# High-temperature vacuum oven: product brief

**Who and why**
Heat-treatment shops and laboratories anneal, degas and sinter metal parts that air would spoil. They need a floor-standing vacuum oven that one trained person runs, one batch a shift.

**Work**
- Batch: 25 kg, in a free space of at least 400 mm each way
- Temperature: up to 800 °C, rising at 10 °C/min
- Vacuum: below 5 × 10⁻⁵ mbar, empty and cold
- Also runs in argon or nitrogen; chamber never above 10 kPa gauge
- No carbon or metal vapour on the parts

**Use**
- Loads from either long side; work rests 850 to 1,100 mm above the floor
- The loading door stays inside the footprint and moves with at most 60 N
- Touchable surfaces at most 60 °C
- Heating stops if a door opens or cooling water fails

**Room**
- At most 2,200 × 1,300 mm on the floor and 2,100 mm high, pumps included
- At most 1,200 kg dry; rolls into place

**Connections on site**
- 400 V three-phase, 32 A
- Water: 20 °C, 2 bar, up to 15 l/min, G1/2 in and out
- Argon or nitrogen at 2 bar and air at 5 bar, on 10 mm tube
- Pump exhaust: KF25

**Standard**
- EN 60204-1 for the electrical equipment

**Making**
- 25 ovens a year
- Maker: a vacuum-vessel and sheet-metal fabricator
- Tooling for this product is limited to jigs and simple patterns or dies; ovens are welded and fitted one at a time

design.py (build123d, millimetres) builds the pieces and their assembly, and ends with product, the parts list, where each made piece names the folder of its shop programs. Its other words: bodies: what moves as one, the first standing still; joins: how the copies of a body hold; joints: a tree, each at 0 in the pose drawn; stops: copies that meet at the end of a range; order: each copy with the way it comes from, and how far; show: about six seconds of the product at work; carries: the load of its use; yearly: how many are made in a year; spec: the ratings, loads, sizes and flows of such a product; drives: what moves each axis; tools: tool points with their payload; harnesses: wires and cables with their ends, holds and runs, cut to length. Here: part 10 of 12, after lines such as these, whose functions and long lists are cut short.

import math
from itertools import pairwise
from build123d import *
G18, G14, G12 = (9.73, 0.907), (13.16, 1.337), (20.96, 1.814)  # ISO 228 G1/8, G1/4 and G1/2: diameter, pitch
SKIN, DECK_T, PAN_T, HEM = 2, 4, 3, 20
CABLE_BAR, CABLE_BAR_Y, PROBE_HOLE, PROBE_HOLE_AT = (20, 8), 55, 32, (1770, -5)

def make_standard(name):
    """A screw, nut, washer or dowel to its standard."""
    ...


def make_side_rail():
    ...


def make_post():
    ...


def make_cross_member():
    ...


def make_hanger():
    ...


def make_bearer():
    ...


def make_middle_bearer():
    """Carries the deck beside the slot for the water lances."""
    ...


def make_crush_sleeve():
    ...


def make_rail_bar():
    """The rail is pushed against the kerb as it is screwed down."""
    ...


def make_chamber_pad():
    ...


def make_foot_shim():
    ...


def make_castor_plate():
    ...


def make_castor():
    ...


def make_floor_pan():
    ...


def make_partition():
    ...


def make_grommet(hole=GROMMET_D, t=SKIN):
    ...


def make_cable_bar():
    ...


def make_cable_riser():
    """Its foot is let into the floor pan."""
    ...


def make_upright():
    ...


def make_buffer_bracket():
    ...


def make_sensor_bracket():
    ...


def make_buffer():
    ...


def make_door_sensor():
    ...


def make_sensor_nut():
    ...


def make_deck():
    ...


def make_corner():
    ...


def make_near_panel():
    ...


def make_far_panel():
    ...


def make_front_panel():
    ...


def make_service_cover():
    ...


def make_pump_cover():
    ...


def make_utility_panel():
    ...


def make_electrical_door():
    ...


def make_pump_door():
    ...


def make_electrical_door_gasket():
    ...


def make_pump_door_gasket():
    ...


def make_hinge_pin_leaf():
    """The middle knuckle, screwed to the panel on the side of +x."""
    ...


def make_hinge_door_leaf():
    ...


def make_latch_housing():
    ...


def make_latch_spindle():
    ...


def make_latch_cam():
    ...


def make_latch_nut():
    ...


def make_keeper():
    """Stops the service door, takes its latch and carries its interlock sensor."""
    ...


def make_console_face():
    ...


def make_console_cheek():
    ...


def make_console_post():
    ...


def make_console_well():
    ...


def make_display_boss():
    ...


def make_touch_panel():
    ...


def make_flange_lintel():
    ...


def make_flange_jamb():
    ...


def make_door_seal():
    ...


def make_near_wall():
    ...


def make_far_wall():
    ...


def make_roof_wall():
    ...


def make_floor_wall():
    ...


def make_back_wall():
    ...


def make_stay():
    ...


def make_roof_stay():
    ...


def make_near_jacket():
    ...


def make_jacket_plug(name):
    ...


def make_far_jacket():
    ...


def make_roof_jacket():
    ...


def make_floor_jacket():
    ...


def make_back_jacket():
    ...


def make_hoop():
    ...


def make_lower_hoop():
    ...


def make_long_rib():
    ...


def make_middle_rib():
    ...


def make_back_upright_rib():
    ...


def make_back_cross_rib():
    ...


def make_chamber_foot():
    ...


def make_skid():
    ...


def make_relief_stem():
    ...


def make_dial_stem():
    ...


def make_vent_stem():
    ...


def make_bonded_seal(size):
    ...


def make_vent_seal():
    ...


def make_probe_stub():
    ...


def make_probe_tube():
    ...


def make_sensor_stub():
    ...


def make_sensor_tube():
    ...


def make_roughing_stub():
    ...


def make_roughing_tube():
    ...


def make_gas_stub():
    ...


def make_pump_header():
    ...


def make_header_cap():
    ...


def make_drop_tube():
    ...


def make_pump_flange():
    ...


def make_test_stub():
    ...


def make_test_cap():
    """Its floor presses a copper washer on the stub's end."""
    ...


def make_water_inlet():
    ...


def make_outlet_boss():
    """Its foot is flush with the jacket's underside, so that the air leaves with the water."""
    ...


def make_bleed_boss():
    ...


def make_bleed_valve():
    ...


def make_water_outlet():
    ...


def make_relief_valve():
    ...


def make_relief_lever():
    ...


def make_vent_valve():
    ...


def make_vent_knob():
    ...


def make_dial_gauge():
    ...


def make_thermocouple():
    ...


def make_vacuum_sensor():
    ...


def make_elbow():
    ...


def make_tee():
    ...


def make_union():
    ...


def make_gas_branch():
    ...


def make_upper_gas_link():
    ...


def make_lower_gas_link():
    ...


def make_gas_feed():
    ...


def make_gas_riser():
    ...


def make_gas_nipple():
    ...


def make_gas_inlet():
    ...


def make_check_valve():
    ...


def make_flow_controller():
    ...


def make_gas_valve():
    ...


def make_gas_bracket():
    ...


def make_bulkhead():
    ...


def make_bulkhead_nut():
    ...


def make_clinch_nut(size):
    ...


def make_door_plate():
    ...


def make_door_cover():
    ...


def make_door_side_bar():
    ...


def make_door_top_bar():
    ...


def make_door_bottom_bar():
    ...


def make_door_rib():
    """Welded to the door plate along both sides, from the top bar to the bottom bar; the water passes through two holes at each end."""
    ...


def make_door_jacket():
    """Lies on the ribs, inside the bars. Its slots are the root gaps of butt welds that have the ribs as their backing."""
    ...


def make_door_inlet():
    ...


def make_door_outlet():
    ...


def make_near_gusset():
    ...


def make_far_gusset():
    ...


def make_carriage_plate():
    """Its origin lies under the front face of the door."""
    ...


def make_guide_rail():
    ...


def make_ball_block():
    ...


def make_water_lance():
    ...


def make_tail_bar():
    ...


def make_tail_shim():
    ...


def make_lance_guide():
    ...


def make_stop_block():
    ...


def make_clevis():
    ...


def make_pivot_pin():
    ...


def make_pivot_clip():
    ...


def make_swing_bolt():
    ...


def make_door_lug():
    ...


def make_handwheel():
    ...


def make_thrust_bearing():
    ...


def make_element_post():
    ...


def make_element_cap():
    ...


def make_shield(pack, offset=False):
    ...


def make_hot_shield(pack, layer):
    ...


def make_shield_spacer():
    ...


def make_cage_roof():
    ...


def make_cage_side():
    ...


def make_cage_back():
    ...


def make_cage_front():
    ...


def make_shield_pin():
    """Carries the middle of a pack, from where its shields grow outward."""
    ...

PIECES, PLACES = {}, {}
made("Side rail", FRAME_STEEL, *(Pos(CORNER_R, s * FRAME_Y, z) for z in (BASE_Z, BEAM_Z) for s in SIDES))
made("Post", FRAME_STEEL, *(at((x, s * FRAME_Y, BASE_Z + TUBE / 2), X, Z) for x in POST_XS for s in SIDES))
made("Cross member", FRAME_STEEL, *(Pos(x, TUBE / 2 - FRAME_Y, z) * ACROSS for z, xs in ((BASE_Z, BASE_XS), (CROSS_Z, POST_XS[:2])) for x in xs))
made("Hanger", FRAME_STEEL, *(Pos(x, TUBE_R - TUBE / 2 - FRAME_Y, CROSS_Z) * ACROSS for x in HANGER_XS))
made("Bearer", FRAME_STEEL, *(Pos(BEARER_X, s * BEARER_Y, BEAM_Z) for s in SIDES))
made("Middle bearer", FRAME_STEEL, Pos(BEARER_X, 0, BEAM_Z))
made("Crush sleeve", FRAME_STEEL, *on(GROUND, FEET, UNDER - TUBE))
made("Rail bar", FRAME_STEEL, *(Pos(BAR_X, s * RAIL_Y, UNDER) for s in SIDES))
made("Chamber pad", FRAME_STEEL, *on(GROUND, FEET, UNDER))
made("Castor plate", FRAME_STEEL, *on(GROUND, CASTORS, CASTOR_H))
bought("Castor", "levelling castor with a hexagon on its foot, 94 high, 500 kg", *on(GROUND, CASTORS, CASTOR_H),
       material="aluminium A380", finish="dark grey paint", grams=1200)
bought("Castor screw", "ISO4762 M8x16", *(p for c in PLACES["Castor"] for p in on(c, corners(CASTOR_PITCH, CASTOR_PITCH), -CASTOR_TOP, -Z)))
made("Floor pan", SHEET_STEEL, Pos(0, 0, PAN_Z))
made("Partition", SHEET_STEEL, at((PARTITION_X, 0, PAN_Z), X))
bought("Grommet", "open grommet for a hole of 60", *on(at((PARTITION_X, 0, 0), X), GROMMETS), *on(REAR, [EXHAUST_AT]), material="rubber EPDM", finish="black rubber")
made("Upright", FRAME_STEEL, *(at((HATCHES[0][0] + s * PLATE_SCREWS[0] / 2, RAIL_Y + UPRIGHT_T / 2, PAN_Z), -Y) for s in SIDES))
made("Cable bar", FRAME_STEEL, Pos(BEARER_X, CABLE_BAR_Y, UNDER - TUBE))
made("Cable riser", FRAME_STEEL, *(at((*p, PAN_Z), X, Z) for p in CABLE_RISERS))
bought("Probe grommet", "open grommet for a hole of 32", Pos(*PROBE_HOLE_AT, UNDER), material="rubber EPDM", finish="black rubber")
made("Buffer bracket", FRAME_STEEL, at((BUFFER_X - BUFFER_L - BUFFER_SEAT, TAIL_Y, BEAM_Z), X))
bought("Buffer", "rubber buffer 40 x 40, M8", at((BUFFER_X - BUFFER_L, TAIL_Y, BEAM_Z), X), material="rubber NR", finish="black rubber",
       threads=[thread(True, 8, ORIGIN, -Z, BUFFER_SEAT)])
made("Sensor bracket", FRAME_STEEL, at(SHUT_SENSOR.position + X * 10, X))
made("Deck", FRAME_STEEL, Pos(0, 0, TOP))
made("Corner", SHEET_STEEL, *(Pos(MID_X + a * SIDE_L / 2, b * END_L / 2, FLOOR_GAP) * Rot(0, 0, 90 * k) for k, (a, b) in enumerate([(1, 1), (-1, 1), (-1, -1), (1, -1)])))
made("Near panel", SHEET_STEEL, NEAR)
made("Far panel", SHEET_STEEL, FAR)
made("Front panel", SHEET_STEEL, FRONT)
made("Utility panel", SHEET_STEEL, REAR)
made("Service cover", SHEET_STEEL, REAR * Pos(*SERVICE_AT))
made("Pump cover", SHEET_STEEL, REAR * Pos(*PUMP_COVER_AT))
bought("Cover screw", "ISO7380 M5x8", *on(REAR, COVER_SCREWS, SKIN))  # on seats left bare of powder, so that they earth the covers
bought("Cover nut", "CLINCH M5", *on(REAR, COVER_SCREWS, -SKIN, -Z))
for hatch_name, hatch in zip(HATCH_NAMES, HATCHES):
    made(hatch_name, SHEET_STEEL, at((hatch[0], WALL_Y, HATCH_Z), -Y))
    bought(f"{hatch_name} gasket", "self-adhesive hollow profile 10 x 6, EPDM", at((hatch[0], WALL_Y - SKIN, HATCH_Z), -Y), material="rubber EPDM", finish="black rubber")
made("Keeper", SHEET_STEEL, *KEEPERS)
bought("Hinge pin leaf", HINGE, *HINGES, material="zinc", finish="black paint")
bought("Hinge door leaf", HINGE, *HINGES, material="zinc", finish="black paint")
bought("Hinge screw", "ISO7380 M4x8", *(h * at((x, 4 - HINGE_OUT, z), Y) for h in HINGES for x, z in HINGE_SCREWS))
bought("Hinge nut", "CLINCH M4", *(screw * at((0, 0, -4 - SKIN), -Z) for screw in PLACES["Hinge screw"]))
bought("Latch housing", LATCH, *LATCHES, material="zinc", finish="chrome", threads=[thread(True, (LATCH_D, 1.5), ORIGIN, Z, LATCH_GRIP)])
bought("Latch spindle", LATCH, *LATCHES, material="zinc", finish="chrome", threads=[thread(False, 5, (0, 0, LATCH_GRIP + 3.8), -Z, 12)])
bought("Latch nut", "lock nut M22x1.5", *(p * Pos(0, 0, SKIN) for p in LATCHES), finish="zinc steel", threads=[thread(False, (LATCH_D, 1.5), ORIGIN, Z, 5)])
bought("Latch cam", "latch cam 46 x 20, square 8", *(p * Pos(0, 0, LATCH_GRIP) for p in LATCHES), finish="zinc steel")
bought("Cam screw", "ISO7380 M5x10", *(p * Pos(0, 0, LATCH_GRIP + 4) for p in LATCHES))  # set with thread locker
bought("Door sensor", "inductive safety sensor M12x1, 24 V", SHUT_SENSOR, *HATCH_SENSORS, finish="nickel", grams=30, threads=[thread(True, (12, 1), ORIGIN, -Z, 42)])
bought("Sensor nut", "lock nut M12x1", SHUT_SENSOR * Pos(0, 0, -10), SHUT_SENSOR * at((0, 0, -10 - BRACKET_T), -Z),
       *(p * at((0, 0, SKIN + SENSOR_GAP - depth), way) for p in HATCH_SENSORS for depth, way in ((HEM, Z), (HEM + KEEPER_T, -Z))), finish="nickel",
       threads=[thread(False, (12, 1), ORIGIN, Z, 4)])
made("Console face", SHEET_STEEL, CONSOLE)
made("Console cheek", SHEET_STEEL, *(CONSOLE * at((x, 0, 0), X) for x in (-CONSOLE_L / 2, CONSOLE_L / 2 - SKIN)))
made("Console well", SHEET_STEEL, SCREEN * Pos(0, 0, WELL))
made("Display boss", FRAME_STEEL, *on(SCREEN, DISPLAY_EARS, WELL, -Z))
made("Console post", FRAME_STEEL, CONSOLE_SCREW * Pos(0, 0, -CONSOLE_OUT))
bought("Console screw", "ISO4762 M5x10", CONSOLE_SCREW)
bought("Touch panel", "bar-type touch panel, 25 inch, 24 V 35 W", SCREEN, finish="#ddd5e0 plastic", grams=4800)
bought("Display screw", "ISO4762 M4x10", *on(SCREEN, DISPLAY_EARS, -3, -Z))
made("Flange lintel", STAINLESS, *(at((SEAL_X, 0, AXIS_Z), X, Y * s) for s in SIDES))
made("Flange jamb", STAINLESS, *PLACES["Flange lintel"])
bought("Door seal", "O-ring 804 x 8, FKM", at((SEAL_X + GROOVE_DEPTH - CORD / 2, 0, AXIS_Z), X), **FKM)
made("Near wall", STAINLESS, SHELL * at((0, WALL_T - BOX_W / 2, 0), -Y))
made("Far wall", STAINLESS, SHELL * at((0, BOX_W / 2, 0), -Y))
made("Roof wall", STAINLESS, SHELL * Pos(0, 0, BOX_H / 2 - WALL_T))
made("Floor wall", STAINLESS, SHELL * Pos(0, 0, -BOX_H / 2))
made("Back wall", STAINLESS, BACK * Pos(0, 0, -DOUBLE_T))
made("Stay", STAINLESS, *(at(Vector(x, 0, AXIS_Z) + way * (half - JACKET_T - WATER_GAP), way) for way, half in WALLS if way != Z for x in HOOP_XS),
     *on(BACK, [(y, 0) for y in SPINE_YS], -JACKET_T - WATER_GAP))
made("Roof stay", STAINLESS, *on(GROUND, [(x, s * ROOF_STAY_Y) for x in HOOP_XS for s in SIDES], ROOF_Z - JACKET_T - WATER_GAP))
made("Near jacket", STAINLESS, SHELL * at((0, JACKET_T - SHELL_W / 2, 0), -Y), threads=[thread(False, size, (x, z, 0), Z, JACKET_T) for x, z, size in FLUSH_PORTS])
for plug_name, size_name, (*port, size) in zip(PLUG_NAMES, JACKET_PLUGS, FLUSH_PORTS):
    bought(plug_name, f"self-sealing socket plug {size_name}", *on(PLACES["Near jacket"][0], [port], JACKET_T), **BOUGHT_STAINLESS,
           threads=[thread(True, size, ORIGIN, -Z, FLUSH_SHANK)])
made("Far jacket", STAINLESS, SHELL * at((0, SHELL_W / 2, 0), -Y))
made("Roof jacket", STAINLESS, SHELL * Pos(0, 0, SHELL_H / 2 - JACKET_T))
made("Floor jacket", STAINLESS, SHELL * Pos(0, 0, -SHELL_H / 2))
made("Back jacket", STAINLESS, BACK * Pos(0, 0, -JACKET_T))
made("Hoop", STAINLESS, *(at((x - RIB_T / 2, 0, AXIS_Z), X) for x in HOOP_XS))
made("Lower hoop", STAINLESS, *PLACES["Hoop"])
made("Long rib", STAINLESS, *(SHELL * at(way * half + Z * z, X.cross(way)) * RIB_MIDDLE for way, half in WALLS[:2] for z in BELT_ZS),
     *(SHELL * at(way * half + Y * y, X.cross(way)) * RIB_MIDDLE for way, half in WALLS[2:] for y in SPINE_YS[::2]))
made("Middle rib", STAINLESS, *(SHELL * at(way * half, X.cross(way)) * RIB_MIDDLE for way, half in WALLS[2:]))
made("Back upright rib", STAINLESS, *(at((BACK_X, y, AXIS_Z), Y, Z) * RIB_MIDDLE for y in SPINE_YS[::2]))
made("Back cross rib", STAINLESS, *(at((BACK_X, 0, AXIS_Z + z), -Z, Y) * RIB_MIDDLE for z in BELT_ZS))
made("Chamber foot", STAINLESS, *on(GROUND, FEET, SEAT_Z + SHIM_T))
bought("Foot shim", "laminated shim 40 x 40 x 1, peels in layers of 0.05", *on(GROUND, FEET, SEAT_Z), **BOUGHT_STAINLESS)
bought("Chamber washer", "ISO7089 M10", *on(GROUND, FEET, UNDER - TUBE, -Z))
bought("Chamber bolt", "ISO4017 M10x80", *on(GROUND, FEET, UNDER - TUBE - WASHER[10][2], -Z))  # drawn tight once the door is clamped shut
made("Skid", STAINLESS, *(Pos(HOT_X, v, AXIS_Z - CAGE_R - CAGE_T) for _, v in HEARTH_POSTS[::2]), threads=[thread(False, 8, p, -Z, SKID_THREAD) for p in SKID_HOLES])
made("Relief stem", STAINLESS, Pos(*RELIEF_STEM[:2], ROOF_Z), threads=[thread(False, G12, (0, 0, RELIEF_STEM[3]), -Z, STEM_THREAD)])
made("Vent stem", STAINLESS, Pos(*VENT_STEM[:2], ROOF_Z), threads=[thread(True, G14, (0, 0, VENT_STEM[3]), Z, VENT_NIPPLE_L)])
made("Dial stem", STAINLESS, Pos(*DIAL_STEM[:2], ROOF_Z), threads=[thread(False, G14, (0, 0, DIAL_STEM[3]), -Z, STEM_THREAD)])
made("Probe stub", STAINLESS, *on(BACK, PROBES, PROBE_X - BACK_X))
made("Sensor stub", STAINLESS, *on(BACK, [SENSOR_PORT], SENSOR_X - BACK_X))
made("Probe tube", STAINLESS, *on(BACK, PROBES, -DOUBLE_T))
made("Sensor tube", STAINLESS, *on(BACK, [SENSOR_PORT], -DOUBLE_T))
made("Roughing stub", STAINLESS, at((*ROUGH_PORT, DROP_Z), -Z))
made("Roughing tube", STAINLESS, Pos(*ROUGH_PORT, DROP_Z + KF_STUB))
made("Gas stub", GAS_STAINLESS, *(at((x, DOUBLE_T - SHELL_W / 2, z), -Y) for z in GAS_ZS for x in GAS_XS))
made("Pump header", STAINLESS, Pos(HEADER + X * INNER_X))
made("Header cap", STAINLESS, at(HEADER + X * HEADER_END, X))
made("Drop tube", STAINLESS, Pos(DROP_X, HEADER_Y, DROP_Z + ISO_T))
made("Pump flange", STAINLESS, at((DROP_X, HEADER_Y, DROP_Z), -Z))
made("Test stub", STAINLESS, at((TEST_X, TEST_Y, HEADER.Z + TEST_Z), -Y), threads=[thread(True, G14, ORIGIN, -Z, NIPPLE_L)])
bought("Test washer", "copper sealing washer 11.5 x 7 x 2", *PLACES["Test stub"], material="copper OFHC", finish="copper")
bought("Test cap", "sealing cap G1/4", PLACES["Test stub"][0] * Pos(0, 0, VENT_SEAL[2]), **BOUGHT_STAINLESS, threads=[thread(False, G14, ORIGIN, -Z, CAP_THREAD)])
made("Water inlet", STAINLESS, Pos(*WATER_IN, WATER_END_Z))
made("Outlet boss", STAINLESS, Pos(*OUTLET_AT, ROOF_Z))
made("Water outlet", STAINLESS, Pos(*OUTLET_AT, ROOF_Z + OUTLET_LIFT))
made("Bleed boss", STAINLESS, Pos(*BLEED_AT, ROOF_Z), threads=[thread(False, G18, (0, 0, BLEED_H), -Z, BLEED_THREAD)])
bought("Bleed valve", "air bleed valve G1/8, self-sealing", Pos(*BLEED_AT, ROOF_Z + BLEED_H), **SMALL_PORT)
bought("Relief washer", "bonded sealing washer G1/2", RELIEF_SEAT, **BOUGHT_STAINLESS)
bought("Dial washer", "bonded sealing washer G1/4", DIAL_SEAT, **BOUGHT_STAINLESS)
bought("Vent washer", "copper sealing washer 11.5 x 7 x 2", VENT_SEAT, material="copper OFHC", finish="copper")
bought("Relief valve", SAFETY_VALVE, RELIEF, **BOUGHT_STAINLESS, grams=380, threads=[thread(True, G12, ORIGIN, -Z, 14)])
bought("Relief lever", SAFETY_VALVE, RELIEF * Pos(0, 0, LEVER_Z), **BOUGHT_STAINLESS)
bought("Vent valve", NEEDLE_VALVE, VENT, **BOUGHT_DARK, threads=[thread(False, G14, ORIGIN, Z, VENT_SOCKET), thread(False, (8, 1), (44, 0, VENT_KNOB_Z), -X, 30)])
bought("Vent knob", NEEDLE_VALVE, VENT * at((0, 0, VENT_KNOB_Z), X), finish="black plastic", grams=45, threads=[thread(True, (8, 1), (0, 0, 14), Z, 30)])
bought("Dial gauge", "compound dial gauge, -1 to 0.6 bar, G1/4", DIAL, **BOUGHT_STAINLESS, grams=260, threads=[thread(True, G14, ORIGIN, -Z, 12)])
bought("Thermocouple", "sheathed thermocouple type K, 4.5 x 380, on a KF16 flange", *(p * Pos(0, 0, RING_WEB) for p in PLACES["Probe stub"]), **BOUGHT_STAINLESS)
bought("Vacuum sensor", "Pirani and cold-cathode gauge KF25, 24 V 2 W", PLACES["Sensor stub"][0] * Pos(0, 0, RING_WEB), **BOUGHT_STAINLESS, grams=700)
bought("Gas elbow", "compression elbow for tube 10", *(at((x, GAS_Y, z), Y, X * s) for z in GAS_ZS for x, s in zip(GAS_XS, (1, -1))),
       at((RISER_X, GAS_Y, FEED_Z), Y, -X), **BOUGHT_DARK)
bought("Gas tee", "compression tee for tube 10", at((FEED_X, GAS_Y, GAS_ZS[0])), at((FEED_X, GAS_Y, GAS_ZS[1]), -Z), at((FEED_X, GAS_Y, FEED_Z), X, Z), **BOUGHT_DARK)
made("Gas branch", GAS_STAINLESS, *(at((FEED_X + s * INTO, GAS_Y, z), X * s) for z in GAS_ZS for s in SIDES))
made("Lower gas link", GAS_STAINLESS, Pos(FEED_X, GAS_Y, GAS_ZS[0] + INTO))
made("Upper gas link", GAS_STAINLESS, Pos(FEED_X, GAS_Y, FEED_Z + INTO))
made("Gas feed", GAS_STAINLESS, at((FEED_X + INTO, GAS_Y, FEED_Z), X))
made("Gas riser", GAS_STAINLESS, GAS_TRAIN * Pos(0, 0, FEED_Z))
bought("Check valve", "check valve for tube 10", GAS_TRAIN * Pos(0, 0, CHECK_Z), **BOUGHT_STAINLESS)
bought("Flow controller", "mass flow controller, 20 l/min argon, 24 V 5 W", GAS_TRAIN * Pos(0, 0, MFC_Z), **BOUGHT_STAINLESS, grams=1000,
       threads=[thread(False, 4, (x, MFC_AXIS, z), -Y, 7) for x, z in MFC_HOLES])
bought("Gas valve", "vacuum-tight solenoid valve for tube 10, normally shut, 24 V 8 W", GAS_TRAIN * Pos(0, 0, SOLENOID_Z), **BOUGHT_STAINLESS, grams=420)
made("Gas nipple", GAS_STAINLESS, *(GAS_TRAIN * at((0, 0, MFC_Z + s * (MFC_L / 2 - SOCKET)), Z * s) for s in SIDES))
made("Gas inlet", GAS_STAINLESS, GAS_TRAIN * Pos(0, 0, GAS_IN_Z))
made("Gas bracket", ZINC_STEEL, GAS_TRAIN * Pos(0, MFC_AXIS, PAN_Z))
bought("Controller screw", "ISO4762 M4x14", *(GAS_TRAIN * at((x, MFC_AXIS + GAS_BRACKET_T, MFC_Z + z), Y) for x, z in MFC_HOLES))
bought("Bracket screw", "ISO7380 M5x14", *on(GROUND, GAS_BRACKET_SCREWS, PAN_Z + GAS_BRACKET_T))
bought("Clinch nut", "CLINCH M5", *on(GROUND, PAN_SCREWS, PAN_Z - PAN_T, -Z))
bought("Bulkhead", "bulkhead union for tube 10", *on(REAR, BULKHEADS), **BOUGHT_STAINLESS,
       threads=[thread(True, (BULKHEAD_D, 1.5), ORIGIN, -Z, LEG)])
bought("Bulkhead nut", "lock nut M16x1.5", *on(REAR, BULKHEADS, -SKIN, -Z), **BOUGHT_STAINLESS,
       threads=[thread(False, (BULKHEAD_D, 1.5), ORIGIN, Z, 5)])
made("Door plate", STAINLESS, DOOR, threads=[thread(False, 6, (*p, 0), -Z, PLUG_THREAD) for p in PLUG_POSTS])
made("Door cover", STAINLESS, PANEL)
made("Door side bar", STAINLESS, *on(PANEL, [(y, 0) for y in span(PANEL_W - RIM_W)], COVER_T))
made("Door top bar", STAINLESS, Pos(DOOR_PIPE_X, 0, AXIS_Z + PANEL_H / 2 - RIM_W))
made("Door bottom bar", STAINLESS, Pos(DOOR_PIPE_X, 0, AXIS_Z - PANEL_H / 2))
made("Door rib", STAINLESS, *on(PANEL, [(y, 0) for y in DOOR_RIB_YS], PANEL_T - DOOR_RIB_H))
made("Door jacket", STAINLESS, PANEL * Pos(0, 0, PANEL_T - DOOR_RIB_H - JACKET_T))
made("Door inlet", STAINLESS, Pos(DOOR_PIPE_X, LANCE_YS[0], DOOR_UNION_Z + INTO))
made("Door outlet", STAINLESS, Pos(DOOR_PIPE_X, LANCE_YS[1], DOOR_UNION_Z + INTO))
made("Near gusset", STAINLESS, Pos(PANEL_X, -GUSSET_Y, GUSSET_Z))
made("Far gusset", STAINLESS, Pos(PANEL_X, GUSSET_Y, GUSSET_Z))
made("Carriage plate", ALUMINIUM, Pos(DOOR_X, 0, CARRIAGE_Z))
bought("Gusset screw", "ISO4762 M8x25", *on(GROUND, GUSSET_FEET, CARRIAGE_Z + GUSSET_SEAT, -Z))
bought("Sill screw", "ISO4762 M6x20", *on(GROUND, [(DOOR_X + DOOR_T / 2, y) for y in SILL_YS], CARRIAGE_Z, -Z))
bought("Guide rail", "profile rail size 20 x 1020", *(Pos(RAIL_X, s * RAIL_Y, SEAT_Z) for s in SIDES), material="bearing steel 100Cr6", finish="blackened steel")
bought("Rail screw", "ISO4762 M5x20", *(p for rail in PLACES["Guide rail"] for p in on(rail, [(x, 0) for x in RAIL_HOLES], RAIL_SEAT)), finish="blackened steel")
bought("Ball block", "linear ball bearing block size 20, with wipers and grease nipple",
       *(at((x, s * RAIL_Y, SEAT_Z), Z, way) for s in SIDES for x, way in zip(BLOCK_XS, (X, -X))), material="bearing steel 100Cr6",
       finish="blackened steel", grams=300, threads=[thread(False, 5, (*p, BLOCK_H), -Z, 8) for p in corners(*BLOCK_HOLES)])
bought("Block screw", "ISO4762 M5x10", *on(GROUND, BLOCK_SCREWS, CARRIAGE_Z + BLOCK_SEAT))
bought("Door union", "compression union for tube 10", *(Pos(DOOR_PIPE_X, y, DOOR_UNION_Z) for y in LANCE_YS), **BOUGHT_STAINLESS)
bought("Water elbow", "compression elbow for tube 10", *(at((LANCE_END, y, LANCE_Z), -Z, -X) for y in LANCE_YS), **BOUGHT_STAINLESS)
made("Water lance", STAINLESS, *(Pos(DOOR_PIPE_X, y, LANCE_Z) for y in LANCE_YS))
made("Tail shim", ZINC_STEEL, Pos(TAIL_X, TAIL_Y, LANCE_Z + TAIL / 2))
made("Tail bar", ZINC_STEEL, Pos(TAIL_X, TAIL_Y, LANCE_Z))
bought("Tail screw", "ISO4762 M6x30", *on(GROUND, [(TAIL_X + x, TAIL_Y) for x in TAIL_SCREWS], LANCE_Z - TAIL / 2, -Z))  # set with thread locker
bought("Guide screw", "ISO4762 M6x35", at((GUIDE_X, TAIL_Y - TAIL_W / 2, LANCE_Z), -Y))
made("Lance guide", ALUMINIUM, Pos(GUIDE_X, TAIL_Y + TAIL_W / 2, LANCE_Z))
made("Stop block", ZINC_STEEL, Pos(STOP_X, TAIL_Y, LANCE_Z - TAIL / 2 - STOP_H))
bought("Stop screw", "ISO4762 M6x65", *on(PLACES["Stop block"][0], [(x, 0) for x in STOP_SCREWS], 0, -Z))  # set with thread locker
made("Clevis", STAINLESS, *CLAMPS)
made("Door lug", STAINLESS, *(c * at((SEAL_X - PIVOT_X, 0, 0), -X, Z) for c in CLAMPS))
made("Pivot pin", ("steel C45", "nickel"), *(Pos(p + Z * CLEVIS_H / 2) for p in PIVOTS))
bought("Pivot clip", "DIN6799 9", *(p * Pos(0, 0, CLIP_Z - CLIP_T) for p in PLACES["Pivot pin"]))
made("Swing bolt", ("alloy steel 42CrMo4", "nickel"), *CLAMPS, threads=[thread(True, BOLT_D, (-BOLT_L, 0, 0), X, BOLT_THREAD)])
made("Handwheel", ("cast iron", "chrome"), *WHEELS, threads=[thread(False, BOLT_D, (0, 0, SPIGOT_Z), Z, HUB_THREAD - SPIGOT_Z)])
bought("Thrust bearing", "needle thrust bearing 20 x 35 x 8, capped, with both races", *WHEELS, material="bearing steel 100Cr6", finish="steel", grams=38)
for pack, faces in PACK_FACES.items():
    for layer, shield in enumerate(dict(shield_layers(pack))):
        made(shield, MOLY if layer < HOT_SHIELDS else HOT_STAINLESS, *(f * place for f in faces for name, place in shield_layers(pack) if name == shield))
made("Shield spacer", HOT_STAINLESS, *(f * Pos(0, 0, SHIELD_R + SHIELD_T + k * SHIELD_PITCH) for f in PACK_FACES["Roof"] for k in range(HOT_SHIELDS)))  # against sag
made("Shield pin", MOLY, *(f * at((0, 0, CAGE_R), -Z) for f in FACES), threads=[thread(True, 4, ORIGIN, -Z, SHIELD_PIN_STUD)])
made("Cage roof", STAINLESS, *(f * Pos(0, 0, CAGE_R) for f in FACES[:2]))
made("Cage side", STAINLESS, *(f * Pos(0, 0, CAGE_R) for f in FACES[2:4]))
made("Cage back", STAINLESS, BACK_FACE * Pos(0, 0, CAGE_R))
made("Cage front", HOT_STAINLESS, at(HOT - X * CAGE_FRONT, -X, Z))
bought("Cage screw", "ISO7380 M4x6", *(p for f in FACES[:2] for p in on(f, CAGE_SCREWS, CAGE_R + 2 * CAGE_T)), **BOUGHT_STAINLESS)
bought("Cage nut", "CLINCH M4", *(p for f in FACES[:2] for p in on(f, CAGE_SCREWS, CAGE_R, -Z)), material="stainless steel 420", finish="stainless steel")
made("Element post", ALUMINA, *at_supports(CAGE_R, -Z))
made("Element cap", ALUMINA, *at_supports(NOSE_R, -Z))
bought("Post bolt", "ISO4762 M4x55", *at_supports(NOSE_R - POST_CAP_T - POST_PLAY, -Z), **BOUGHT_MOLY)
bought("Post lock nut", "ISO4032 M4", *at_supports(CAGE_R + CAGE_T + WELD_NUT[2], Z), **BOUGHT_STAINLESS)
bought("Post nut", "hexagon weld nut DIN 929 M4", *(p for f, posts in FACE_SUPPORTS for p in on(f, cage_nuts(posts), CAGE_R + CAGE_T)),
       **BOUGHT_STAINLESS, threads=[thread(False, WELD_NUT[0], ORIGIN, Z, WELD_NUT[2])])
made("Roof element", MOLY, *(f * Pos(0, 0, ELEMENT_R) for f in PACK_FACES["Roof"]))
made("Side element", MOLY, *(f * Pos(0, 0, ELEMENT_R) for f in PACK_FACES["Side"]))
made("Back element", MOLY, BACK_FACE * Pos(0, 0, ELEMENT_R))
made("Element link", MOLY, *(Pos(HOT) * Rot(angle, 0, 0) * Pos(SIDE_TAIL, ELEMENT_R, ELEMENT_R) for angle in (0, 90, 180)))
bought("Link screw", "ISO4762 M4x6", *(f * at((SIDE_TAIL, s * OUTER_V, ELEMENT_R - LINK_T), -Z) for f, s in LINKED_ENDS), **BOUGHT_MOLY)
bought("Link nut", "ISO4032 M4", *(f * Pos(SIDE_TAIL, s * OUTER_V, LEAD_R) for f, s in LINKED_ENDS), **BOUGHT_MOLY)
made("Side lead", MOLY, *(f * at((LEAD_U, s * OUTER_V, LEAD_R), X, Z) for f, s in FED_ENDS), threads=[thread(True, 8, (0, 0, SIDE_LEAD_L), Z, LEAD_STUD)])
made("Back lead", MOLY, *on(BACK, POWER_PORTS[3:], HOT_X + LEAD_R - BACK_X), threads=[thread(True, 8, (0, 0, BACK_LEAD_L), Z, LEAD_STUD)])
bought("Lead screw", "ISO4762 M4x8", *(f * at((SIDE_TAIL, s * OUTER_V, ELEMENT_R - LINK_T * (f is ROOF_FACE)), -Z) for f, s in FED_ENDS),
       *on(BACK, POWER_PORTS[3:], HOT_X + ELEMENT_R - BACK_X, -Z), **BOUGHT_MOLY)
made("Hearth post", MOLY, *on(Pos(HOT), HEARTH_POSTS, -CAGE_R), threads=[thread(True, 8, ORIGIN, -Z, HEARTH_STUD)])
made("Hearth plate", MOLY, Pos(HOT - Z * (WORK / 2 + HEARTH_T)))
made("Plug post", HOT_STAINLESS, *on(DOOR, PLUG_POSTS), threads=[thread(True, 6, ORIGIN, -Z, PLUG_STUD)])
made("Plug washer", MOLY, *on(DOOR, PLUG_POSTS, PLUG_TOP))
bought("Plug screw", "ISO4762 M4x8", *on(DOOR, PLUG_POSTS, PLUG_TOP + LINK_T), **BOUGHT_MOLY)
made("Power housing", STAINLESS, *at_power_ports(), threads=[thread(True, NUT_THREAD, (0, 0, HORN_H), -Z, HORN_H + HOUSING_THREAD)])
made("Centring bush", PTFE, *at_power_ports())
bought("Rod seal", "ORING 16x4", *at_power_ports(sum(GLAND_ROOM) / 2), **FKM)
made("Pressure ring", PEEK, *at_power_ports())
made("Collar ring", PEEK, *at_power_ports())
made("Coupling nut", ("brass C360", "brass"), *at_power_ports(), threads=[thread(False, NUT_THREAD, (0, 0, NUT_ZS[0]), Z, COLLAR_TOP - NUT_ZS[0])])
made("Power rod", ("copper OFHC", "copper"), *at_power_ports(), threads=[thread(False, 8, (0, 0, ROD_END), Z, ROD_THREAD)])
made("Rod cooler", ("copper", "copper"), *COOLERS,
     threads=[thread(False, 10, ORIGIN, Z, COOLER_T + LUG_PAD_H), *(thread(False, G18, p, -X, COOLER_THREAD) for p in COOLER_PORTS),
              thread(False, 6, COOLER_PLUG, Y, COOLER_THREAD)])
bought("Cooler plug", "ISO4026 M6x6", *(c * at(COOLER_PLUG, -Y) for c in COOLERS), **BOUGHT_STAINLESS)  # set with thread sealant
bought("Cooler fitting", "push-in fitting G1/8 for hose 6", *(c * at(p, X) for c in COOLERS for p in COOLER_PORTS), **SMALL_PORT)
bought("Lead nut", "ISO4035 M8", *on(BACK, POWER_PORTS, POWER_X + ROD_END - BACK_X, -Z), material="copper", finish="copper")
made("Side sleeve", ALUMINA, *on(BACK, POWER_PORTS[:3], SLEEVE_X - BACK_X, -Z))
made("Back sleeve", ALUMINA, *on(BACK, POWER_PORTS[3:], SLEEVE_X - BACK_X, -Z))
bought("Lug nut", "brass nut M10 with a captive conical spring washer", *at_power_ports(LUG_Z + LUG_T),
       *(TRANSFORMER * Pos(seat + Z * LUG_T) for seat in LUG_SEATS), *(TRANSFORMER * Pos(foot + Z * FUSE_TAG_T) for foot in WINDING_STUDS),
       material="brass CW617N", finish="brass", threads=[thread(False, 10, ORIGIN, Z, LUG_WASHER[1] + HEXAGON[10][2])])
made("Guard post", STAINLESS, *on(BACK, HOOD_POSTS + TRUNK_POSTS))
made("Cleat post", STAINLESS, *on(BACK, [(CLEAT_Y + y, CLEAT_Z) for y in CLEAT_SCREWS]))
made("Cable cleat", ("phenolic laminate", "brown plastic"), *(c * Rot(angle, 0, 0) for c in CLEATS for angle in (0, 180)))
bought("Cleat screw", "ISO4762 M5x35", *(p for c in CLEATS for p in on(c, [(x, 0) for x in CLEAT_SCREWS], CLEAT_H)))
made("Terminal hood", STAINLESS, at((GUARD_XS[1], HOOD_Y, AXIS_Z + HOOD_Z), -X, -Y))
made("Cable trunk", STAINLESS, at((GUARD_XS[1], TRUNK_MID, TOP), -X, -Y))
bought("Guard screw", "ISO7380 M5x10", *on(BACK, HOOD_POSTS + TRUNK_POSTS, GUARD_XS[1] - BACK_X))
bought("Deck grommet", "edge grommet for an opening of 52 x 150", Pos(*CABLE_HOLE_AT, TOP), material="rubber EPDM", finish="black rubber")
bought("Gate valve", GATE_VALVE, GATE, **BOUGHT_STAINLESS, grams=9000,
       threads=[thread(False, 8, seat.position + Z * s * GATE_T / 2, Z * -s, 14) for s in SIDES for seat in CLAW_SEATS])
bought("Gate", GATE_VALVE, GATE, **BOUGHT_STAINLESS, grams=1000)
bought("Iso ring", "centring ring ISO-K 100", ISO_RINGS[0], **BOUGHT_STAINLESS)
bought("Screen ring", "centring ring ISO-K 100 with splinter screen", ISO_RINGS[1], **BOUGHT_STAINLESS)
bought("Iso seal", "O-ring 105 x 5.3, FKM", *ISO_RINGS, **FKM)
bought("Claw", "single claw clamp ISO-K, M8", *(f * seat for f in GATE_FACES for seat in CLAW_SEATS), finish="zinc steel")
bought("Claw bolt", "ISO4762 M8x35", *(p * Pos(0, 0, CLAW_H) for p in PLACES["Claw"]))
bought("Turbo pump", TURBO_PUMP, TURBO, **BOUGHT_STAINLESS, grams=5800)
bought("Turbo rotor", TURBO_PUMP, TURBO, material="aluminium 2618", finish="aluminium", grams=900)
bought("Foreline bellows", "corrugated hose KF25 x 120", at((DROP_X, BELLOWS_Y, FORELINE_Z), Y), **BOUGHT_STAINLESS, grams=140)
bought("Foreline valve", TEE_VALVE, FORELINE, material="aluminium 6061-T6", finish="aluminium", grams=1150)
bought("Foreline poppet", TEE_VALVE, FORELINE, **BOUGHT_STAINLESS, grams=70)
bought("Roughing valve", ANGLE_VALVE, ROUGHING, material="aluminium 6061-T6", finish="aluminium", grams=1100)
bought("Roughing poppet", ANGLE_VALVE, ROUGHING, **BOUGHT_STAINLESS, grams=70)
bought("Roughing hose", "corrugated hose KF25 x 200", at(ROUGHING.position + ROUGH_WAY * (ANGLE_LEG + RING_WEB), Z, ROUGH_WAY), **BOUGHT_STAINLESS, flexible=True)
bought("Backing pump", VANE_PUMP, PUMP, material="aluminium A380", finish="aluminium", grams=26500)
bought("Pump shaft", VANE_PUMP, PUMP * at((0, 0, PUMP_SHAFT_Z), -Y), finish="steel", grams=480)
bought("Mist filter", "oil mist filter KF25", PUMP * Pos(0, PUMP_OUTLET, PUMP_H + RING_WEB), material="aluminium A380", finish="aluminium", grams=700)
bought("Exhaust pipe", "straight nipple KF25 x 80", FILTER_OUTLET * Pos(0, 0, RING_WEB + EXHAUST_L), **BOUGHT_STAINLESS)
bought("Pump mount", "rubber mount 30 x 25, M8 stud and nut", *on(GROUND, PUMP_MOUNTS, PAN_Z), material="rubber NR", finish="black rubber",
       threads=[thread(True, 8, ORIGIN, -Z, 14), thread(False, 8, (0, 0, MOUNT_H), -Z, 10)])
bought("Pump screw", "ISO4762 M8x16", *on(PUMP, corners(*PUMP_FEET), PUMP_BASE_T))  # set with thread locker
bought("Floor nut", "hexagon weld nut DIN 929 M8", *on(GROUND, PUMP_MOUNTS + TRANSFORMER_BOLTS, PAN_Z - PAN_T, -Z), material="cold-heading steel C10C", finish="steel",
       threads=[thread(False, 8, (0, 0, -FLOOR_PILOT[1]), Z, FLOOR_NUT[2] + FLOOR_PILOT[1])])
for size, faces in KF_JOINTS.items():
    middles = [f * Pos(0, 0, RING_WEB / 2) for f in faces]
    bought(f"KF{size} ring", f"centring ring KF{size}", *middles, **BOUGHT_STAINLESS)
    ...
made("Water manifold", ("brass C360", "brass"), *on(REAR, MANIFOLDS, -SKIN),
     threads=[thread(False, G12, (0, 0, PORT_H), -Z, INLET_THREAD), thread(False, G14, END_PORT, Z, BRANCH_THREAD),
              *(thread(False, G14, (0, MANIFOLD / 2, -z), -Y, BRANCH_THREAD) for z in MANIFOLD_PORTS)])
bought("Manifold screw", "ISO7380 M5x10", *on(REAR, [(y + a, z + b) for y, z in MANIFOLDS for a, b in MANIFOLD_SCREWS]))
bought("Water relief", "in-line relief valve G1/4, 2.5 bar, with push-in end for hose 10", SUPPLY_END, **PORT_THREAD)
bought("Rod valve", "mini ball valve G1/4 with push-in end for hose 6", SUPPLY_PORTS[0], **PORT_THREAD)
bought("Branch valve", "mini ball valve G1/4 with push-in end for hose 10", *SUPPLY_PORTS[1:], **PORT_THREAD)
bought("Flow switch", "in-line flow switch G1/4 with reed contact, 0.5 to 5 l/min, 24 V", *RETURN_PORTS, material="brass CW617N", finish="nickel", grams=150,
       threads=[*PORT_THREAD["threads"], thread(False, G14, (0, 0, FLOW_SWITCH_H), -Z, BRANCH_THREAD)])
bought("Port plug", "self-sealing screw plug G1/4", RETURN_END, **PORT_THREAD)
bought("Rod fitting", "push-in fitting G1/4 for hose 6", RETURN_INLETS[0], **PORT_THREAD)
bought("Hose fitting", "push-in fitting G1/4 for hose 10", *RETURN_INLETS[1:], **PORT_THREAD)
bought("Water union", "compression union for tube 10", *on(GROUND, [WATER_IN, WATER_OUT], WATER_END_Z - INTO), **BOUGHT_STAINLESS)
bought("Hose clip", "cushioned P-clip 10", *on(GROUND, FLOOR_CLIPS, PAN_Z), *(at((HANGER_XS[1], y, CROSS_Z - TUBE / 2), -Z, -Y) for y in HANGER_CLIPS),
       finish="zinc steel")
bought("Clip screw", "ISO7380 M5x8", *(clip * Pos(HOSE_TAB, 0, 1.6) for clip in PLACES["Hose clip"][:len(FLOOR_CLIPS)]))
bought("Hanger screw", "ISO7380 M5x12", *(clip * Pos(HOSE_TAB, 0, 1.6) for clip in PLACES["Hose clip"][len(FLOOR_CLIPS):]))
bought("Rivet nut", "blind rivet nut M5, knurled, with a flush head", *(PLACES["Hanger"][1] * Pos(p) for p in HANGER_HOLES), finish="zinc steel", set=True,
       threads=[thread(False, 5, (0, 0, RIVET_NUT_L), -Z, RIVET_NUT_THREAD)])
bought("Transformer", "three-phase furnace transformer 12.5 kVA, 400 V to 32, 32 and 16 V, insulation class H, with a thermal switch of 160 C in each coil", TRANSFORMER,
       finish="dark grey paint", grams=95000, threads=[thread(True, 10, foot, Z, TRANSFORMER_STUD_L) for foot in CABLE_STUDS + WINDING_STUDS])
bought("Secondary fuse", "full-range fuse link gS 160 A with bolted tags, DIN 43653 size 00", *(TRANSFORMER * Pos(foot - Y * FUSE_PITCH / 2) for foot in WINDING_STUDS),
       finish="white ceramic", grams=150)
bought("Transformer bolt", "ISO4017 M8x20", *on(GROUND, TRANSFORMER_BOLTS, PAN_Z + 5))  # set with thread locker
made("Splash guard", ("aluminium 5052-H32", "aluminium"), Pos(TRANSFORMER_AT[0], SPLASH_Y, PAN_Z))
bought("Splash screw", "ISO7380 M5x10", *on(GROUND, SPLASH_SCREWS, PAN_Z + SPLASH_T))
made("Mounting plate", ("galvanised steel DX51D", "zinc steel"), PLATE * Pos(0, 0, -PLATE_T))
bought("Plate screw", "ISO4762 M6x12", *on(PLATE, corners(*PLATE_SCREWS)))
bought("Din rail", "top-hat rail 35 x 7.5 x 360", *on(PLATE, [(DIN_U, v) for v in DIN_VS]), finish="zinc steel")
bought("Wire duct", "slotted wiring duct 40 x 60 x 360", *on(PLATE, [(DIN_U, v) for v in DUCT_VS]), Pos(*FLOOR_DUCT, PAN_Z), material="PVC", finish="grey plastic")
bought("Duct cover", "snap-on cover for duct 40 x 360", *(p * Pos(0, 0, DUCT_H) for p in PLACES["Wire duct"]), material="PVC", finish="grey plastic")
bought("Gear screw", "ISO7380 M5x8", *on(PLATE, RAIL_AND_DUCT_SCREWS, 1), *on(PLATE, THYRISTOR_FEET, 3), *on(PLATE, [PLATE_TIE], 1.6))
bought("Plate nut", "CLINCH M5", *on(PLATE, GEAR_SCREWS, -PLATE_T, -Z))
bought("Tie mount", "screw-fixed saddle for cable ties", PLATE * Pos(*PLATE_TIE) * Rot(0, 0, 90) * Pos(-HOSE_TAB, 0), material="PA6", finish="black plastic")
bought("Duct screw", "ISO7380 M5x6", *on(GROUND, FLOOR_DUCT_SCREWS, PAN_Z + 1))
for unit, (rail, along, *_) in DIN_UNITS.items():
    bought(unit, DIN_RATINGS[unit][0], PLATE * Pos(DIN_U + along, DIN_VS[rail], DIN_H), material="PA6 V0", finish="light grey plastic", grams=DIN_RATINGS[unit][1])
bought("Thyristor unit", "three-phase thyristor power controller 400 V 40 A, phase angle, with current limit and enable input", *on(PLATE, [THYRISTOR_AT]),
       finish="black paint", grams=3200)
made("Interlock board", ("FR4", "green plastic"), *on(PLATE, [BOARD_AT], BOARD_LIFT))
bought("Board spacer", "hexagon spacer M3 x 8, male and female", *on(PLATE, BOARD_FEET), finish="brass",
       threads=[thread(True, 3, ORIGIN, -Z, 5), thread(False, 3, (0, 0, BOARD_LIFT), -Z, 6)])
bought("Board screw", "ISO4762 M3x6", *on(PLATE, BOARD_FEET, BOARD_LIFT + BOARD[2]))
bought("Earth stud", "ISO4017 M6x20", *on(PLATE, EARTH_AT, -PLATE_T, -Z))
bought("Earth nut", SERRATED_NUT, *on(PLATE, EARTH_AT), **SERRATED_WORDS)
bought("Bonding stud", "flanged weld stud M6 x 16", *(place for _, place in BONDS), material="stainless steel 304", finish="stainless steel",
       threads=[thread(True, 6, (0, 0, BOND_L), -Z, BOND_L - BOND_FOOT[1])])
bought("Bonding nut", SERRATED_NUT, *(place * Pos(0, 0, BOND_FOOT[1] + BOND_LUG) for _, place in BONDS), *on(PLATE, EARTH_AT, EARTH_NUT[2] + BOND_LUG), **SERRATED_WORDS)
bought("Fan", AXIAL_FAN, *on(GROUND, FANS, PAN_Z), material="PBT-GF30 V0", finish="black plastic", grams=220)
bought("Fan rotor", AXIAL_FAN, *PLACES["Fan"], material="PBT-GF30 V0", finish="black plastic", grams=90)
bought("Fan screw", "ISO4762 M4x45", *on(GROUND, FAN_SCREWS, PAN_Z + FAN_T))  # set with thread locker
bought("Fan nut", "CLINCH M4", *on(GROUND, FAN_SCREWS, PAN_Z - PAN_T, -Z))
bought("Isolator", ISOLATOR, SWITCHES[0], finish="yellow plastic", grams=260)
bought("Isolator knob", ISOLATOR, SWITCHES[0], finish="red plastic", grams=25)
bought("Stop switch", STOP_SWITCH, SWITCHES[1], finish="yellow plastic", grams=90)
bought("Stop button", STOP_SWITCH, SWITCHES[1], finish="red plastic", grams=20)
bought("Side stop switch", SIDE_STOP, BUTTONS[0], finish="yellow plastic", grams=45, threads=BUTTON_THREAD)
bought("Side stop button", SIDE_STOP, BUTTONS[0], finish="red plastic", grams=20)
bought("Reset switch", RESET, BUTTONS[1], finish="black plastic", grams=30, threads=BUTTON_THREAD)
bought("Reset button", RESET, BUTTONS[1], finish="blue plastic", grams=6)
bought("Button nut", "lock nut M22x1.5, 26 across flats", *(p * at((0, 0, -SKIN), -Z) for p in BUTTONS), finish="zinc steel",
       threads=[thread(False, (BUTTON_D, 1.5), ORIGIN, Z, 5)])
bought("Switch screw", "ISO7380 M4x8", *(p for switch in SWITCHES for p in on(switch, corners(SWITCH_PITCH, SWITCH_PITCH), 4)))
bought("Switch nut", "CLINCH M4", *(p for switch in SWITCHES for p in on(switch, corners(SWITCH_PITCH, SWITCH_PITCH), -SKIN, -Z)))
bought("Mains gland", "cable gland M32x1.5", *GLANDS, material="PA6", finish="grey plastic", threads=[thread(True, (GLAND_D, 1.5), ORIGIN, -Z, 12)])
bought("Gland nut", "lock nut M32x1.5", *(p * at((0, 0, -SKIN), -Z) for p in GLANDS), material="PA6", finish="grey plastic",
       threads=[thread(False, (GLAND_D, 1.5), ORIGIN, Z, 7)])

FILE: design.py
def copies(name, piece=None):
    shape = make_standard(PIECES[name]["bought"]) if piece is None else piece
    return [place * shape for place in PLACES[name]]


if __name__ == "__main__":
    assembly = Compound(children=[
        *copies("Side rail", make_side_rail()),  # Side rail
        *copies("Post", make_post()),  # Post
        *copies("Cross member", make_cross_member()),  # Cross member
        *copies("Hanger", make_hanger()),  # Hanger
        *copies("Bearer", make_bearer()),  # Bearer
        *copies("Middle bearer", make_middle_bearer()),  # Middle bearer
        *copies("Crush sleeve", make_crush_sleeve()),  # Crush sleeve
        *copies("Rail bar", make_rail_bar()),  # Rail bar
        *copies("Chamber pad", make_chamber_pad()),  # Chamber pad
        *copies("Castor plate", make_castor_plate()),  # Castor plate
        *copies("Castor", make_castor()),  # Castor
        *copies("Castor screw"),  # Castor screw
        *copies("Floor pan", make_floor_pan()),  # Floor pan
        *copies("Partition", make_partition()),  # Partition
        *copies("Grommet", make_grommet()),  # Grommet
        *copies("Upright", make_upright()),  # Upright
        *copies("Cable bar", make_cable_bar()),  # Cable bar
        *copies("Cable riser", make_cable_riser()),  # Cable riser
        *copies("Probe grommet", make_grommet(PROBE_HOLE, DECK_T)),  # Probe grommet
        *copies("Buffer bracket", make_buffer_bracket()),  # Buffer bracket
        *copies("Buffer", make_buffer()),  # Buffer
        *copies("Sensor bracket", make_sensor_bracket()),  # Sensor bracket
        *copies("Deck", make_deck()),  # Deck
        *copies("Corner", make_corner()),  # Corner
        *copies("Near panel", make_near_panel()),  # Near panel
        *copies("Far panel", make_far_panel()),  # Far panel
        *copies("Front panel", make_front_panel()),  # Front panel
        *copies("Utility panel", make_utility_panel()),  # Utility panel
        *copies("Service cover", make_service_cover()),  # Service cover
        *copies("Pump cover", make_pump_cover()),  # Pump cover
        *copies("Cover screw"),  # Cover screw
        *copies("Cover nut", make_clinch_nut(5)),  # Cover nut
        *copies("Electrical door", make_electrical_door()),  # Electrical door
        *copies("Pump door", make_pump_door()),  # Pump door
        *copies("Electrical door gasket", make_electrical_door_gasket()),  # Electrical door gasket
        *copies("Pump door gasket", make_pump_door_gasket()),  # Pump door gasket
        *copies("Keeper", make_keeper()),  # Keeper
        *copies("Hinge pin leaf", make_hinge_pin_leaf()),  # Hinge pin leaf
        *copies("Hinge door leaf", make_hinge_door_leaf()),  # Hinge door leaf
        *copies("Hinge screw"),  # Hinge screw
        *copies("Hinge nut", make_clinch_nut(4)),  # Hinge nut
        *copies("Latch housing", make_latch_housing()),  # Latch housing
        *copies("Latch spindle", make_latch_spindle()),  # Latch spindle
        *copies("Latch nut", make_latch_nut()),  # Latch nut
        *copies("Latch cam", make_latch_cam()),  # Latch cam
        *copies("Cam screw"),  # Cam screw
        *copies("Door sensor", make_door_sensor()),  # Door sensor
        *copies("Sensor nut", make_sensor_nut()),  # Sensor nut
        *copies("Console face", make_console_face()),  # Console face
        *copies("Console cheek", make_console_cheek()),  # Console cheek
        *copies("Console well", make_console_well()),  # Console well
        *copies("Display boss", make_display_boss()),  # Display boss
        *copies("Console post", make_console_post()),  # Console post
        *copies("Console screw"),  # Console screw
        *copies("Touch panel", make_touch_panel()),  # Touch panel
        *copies("Display screw"),  # Display screw
        *copies("Flange lintel", make_flange_lintel()),  # Flange lintel
        *copies("Flange jamb", make_flange_jamb()),  # Flange jamb
        *copies("Door seal", make_door_seal()),  # Door seal
        *copies("Near wall", make_near_wall()),  # Near wall
        *copies("Far wall", make_far_wall()),  # Far wall
        *copies("Roof wall", make_roof_wall()),  # Roof wall
        *copies("Floor wall", make_floor_wall()),  # Floor wall
        *copies("Back wall", make_back_wall()),  # Back wall
        *copies("Stay", make_stay()),  # Stay
        *copies("Roof stay", make_roof_stay()),  # Roof stay
        *copies("Near jacket", make_near_jacket()),  # Near jacket
        *copies("Flushing plug", make_jacket_plug("G1/4")),  # Flushing plug
        *copies("Gauge plug", make_jacket_plug("G1/8")),  # Gauge plug
        *copies("Helium plug", make_jacket_plug("M5")),  # Helium plug
        *copies("Far jacket", make_far_jacket()),  # Far jacket
        *copies("Roof jacket", make_roof_jacket()),  # Roof jacket
        *copies("Floor jacket", make_floor_jacket()),  # Floor jacket
        *copies("Back jacket", make_back_jacket()),  # Back jacket
        *copies("Hoop", make_hoop()),  # Hoop
        *copies("Lower hoop", make_lower_hoop()),  # Lower hoop
        *copies("Long rib", make_long_rib()),  # Long rib
        *copies("Middle rib", make_middle_rib()),  # Middle rib
        *copies("Back upright rib", make_back_upright_rib()),  # Back upright rib
        *copies("Back cross rib", make_back_cross_rib()),  # Back cross rib
        *copies("Chamber foot", make_chamber_foot()),  # Chamber foot
        *copies("Foot shim", make_foot_shim()),  # Foot shim
        *copies("Chamber washer"),  # Chamber washer
        *copies("Chamber bolt"),  # Chamber bolt
        *copies("Skid", make_skid()),  # Skid
        *copies("Relief stem", make_relief_stem()),  # Relief stem
        *copies("Vent stem", make_vent_stem()),  # Vent stem
        *copies("Dial stem", make_dial_stem()),  # Dial stem
        *copies("Probe stub", make_probe_stub()),  # Probe stub
        *copies("Sensor stub", make_sensor_stub()),  # Sensor stub
        *copies("Probe tube", make_probe_tube()),  # Probe tube
        *copies("Sensor tube", make_sensor_tube()),  # Sensor tube
        *copies("Roughing stub", make_roughing_stub()),  # Roughing stub
        *copies("Roughing tube", make_roughing_tube()),  # Roughing tube
        *copies("Gas stub", make_gas_stub()),  # Gas stub
        *copies("Pump header", make_pump_header()),  # Pump header
        *copies("Header cap", make_header_cap()),  # Header cap
        *copies("Drop tube", make_drop_tube()),  # Drop tube
        *copies("Pump flange", make_pump_flange()),  # Pump flange
        *copies("Test stub", make_test_stub()),  # Test stub
        *copies("Test washer", make_vent_seal()),  # Test washer
        *copies("Test cap", make_test_cap()),  # Test cap
        *copies("Water inlet", make_water_inlet()),  # Water inlet
        *copies("Outlet boss", make_outlet_boss()),  # Outlet boss
        *copies("Water outlet", make_water_outlet()),  # Water outlet
        *copies("Bleed boss", make_bleed_boss()),  # Bleed boss
        *copies("Bleed valve", make_bleed_valve()),  # Bleed valve
        *copies("Relief washer", make_bonded_seal(G12)),  # Relief washer
        *copies("Dial washer", make_bonded_seal(G14)),  # Dial washer
        *copies("Vent washer", make_vent_seal()),  # Vent washer
        *copies("Relief valve", make_relief_valve()),  # Relief valve
        *copies("Relief lever", make_relief_lever()),  # Relief lever
        *copies("Vent valve", make_vent_valve()),  # Vent valve
        *copies("Vent knob", make_vent_knob()),  # Vent knob
        *copies("Dial gauge", make_dial_gauge()),  # Dial gauge
        *copies("Thermocouple", make_thermocouple()),  # Thermocouple
        *copies("Vacuum sensor", make_vacuum_sensor()),  # Vacuum sensor
        *copies("Gas elbow", make_elbow()),  # Gas elbow
        *copies("Gas tee", make_tee()),  # Gas tee
        *copies("Gas branch", make_gas_branch()),  # Gas branch
        *copies("Lower gas link", make_lower_gas_link()),  # Lower gas link
        *copies("Upper gas link", make_upper_gas_link()),  # Upper gas link
        *copies("Gas feed", make_gas_feed()),  # Gas feed
        *copies("Gas riser", make_gas_riser()),  # Gas riser
        *copies("Check valve", make_check_valve()),  # Check valve
        *copies("Flow controller", make_flow_controller()),  # Flow controller
        *copies("Gas valve", make_gas_valve()),  # Gas valve
        *copies("Gas nipple", make_gas_nipple()),  # Gas nipple
        *copies("Gas inlet", make_gas_inlet()),  # Gas inlet
        *copies("Gas bracket", make_gas_bracket()),  # Gas bracket
        *copies("Controller screw"),  # Controller screw
        *copies("Bracket screw"),  # Bracket screw
        *copies("Clinch nut", make_clinch_nut(5)),  # Clinch nut
        *copies("Bulkhead", make_bulkhead()),  # Bulkhead
        *copies("Bulkhead nut", make_bulkhead_nut()),  # Bulkhead nut
        *copies("Door plate", make_door_plate()),  # Door plate
        *copies("Door cover", make_door_cover()),  # Door cover
        *copies("Door side bar", make_door_side_bar()),  # Door side bar
        *copies("Door top bar", make_door_top_bar()),  # Door top bar
        *copies("Door bottom bar", make_door_bottom_bar()),  # Door bottom bar
        *copies("Door rib", make_door_rib()),  # Door rib
        *copies("Door jacket", make_door_jacket()),  # Door jacket
        *copies("Door inlet", make_door_inlet()),  # Door inlet
        *copies("Door outlet", make_door_outlet()),  # Door outlet
        *copies("Near gusset", make_near_gusset()),  # Near gusset
        *copies("Far gusset", make_far_gusset()),  # Far gusset
        *copies("Carriage plate", make_carriage_plate()),  # Carriage plate
        *copies("Gusset screw"),  # Gusset screw
        *copies("Sill screw"),  # Sill screw
        *copies("Guide rail", make_guide_rail()),  # Guide rail
        *copies("Rail screw"),  # Rail screw
        *copies("Ball block", make_ball_block()),  # Ball block
        *copies("Block screw"),  # Block screw
        *copies("Door union", make_union()),  # Door union
        *copies("Water elbow", make_elbow()),  # Water elbow
        *copies("Water lance", make_water_lance()),  # Water lance
        *copies("Tail shim", make_tail_shim()),  # Tail shim
        *copies("Tail bar", make_tail_bar()),  # Tail bar
        *copies("Tail screw"),  # Tail screw
        *copies("Guide screw"),  # Guide screw
        *copies("Lance guide", make_lance_guide()),  # Lance guide
        *copies("Stop block", make_stop_block()),  # Stop block
        *copies("Stop screw"),  # Stop screw
        *copies("Clevis", make_clevis()),  # Clevis
        *copies("Door lug", make_door_lug()),  # Door lug
        *copies("Pivot pin", make_pivot_pin()),  # Pivot pin
        *copies("Pivot clip", make_pivot_clip()),  # Pivot clip
        *copies("Swing bolt", make_swing_bolt()),  # Swing bolt
        *copies("Handwheel", make_handwheel()),  # Handwheel
        *copies("Thrust bearing", make_thrust_bearing()),  # Thrust bearing
        *copies("Roof hot shield", make_hot_shield("Roof", 0)),  # Roof hot shield
        *copies("Roof second shield", make_hot_shield("Roof", 1)),  # Roof second shield
        *copies("Roof shield", make_shield("Roof")),  # Roof shield
        *copies("Roof offset shield", make_shield("Roof", offset=True)),  # Roof offset shield
        *copies("Side hot shield", make_hot_shield("Side", 0)),  # Side hot shield
        *copies("Side second shield", make_hot_shield("Side", 1)),  # Side second shield
        *copies("Side shield", make_shield("Side")),  # Side shield
        *copies("Side offset shield", make_shield("Side", offset=True)),  # Side offset shield
        *copies("Back hot shield", make_hot_shield("Back", 0)),  # Back hot shield
        *copies("Back second shield", make_hot_shield("Back", 1)),  # Back second shield
        *copies("Back shield", make_shield("Back")),  # Back shield
        *copies("Back offset shield", make_shield("Back", offset=True)),  # Back offset shield
        *copies("Door hot shield", make_hot_shield("Door", 0)),  # Door hot shield
        *copies("Door second shield", make_hot_shield("Door", 1)),  # Door second shield
        *copies("Door shield", make_shield("Door")),  # Door shield
        *copies("Shield spacer", make_shield_spacer()),  # Shield spacer
        *copies("Shield pin", make_shield_pin()),  # Shield pin
        *copies("Cage roof", make_cage_roof()),  # Cage roof
        *copies("Cage side", make_cage_side()),  # Cage side
        *copies("Cage back", make_cage_back()),  # Cage back
        *copies("Cage front", make_cage_front()),  # Cage front
        *copies("Cage screw"),  # Cage screw
        *copies("Cage nut", make_clinch_nut(4)),  # Cage nut
        *copies("Element post", make_element_post()),  # Element post
        *copies("Element cap", make_element_cap()),  # Element cap
        *copies("Post bolt"),  # Post bolt
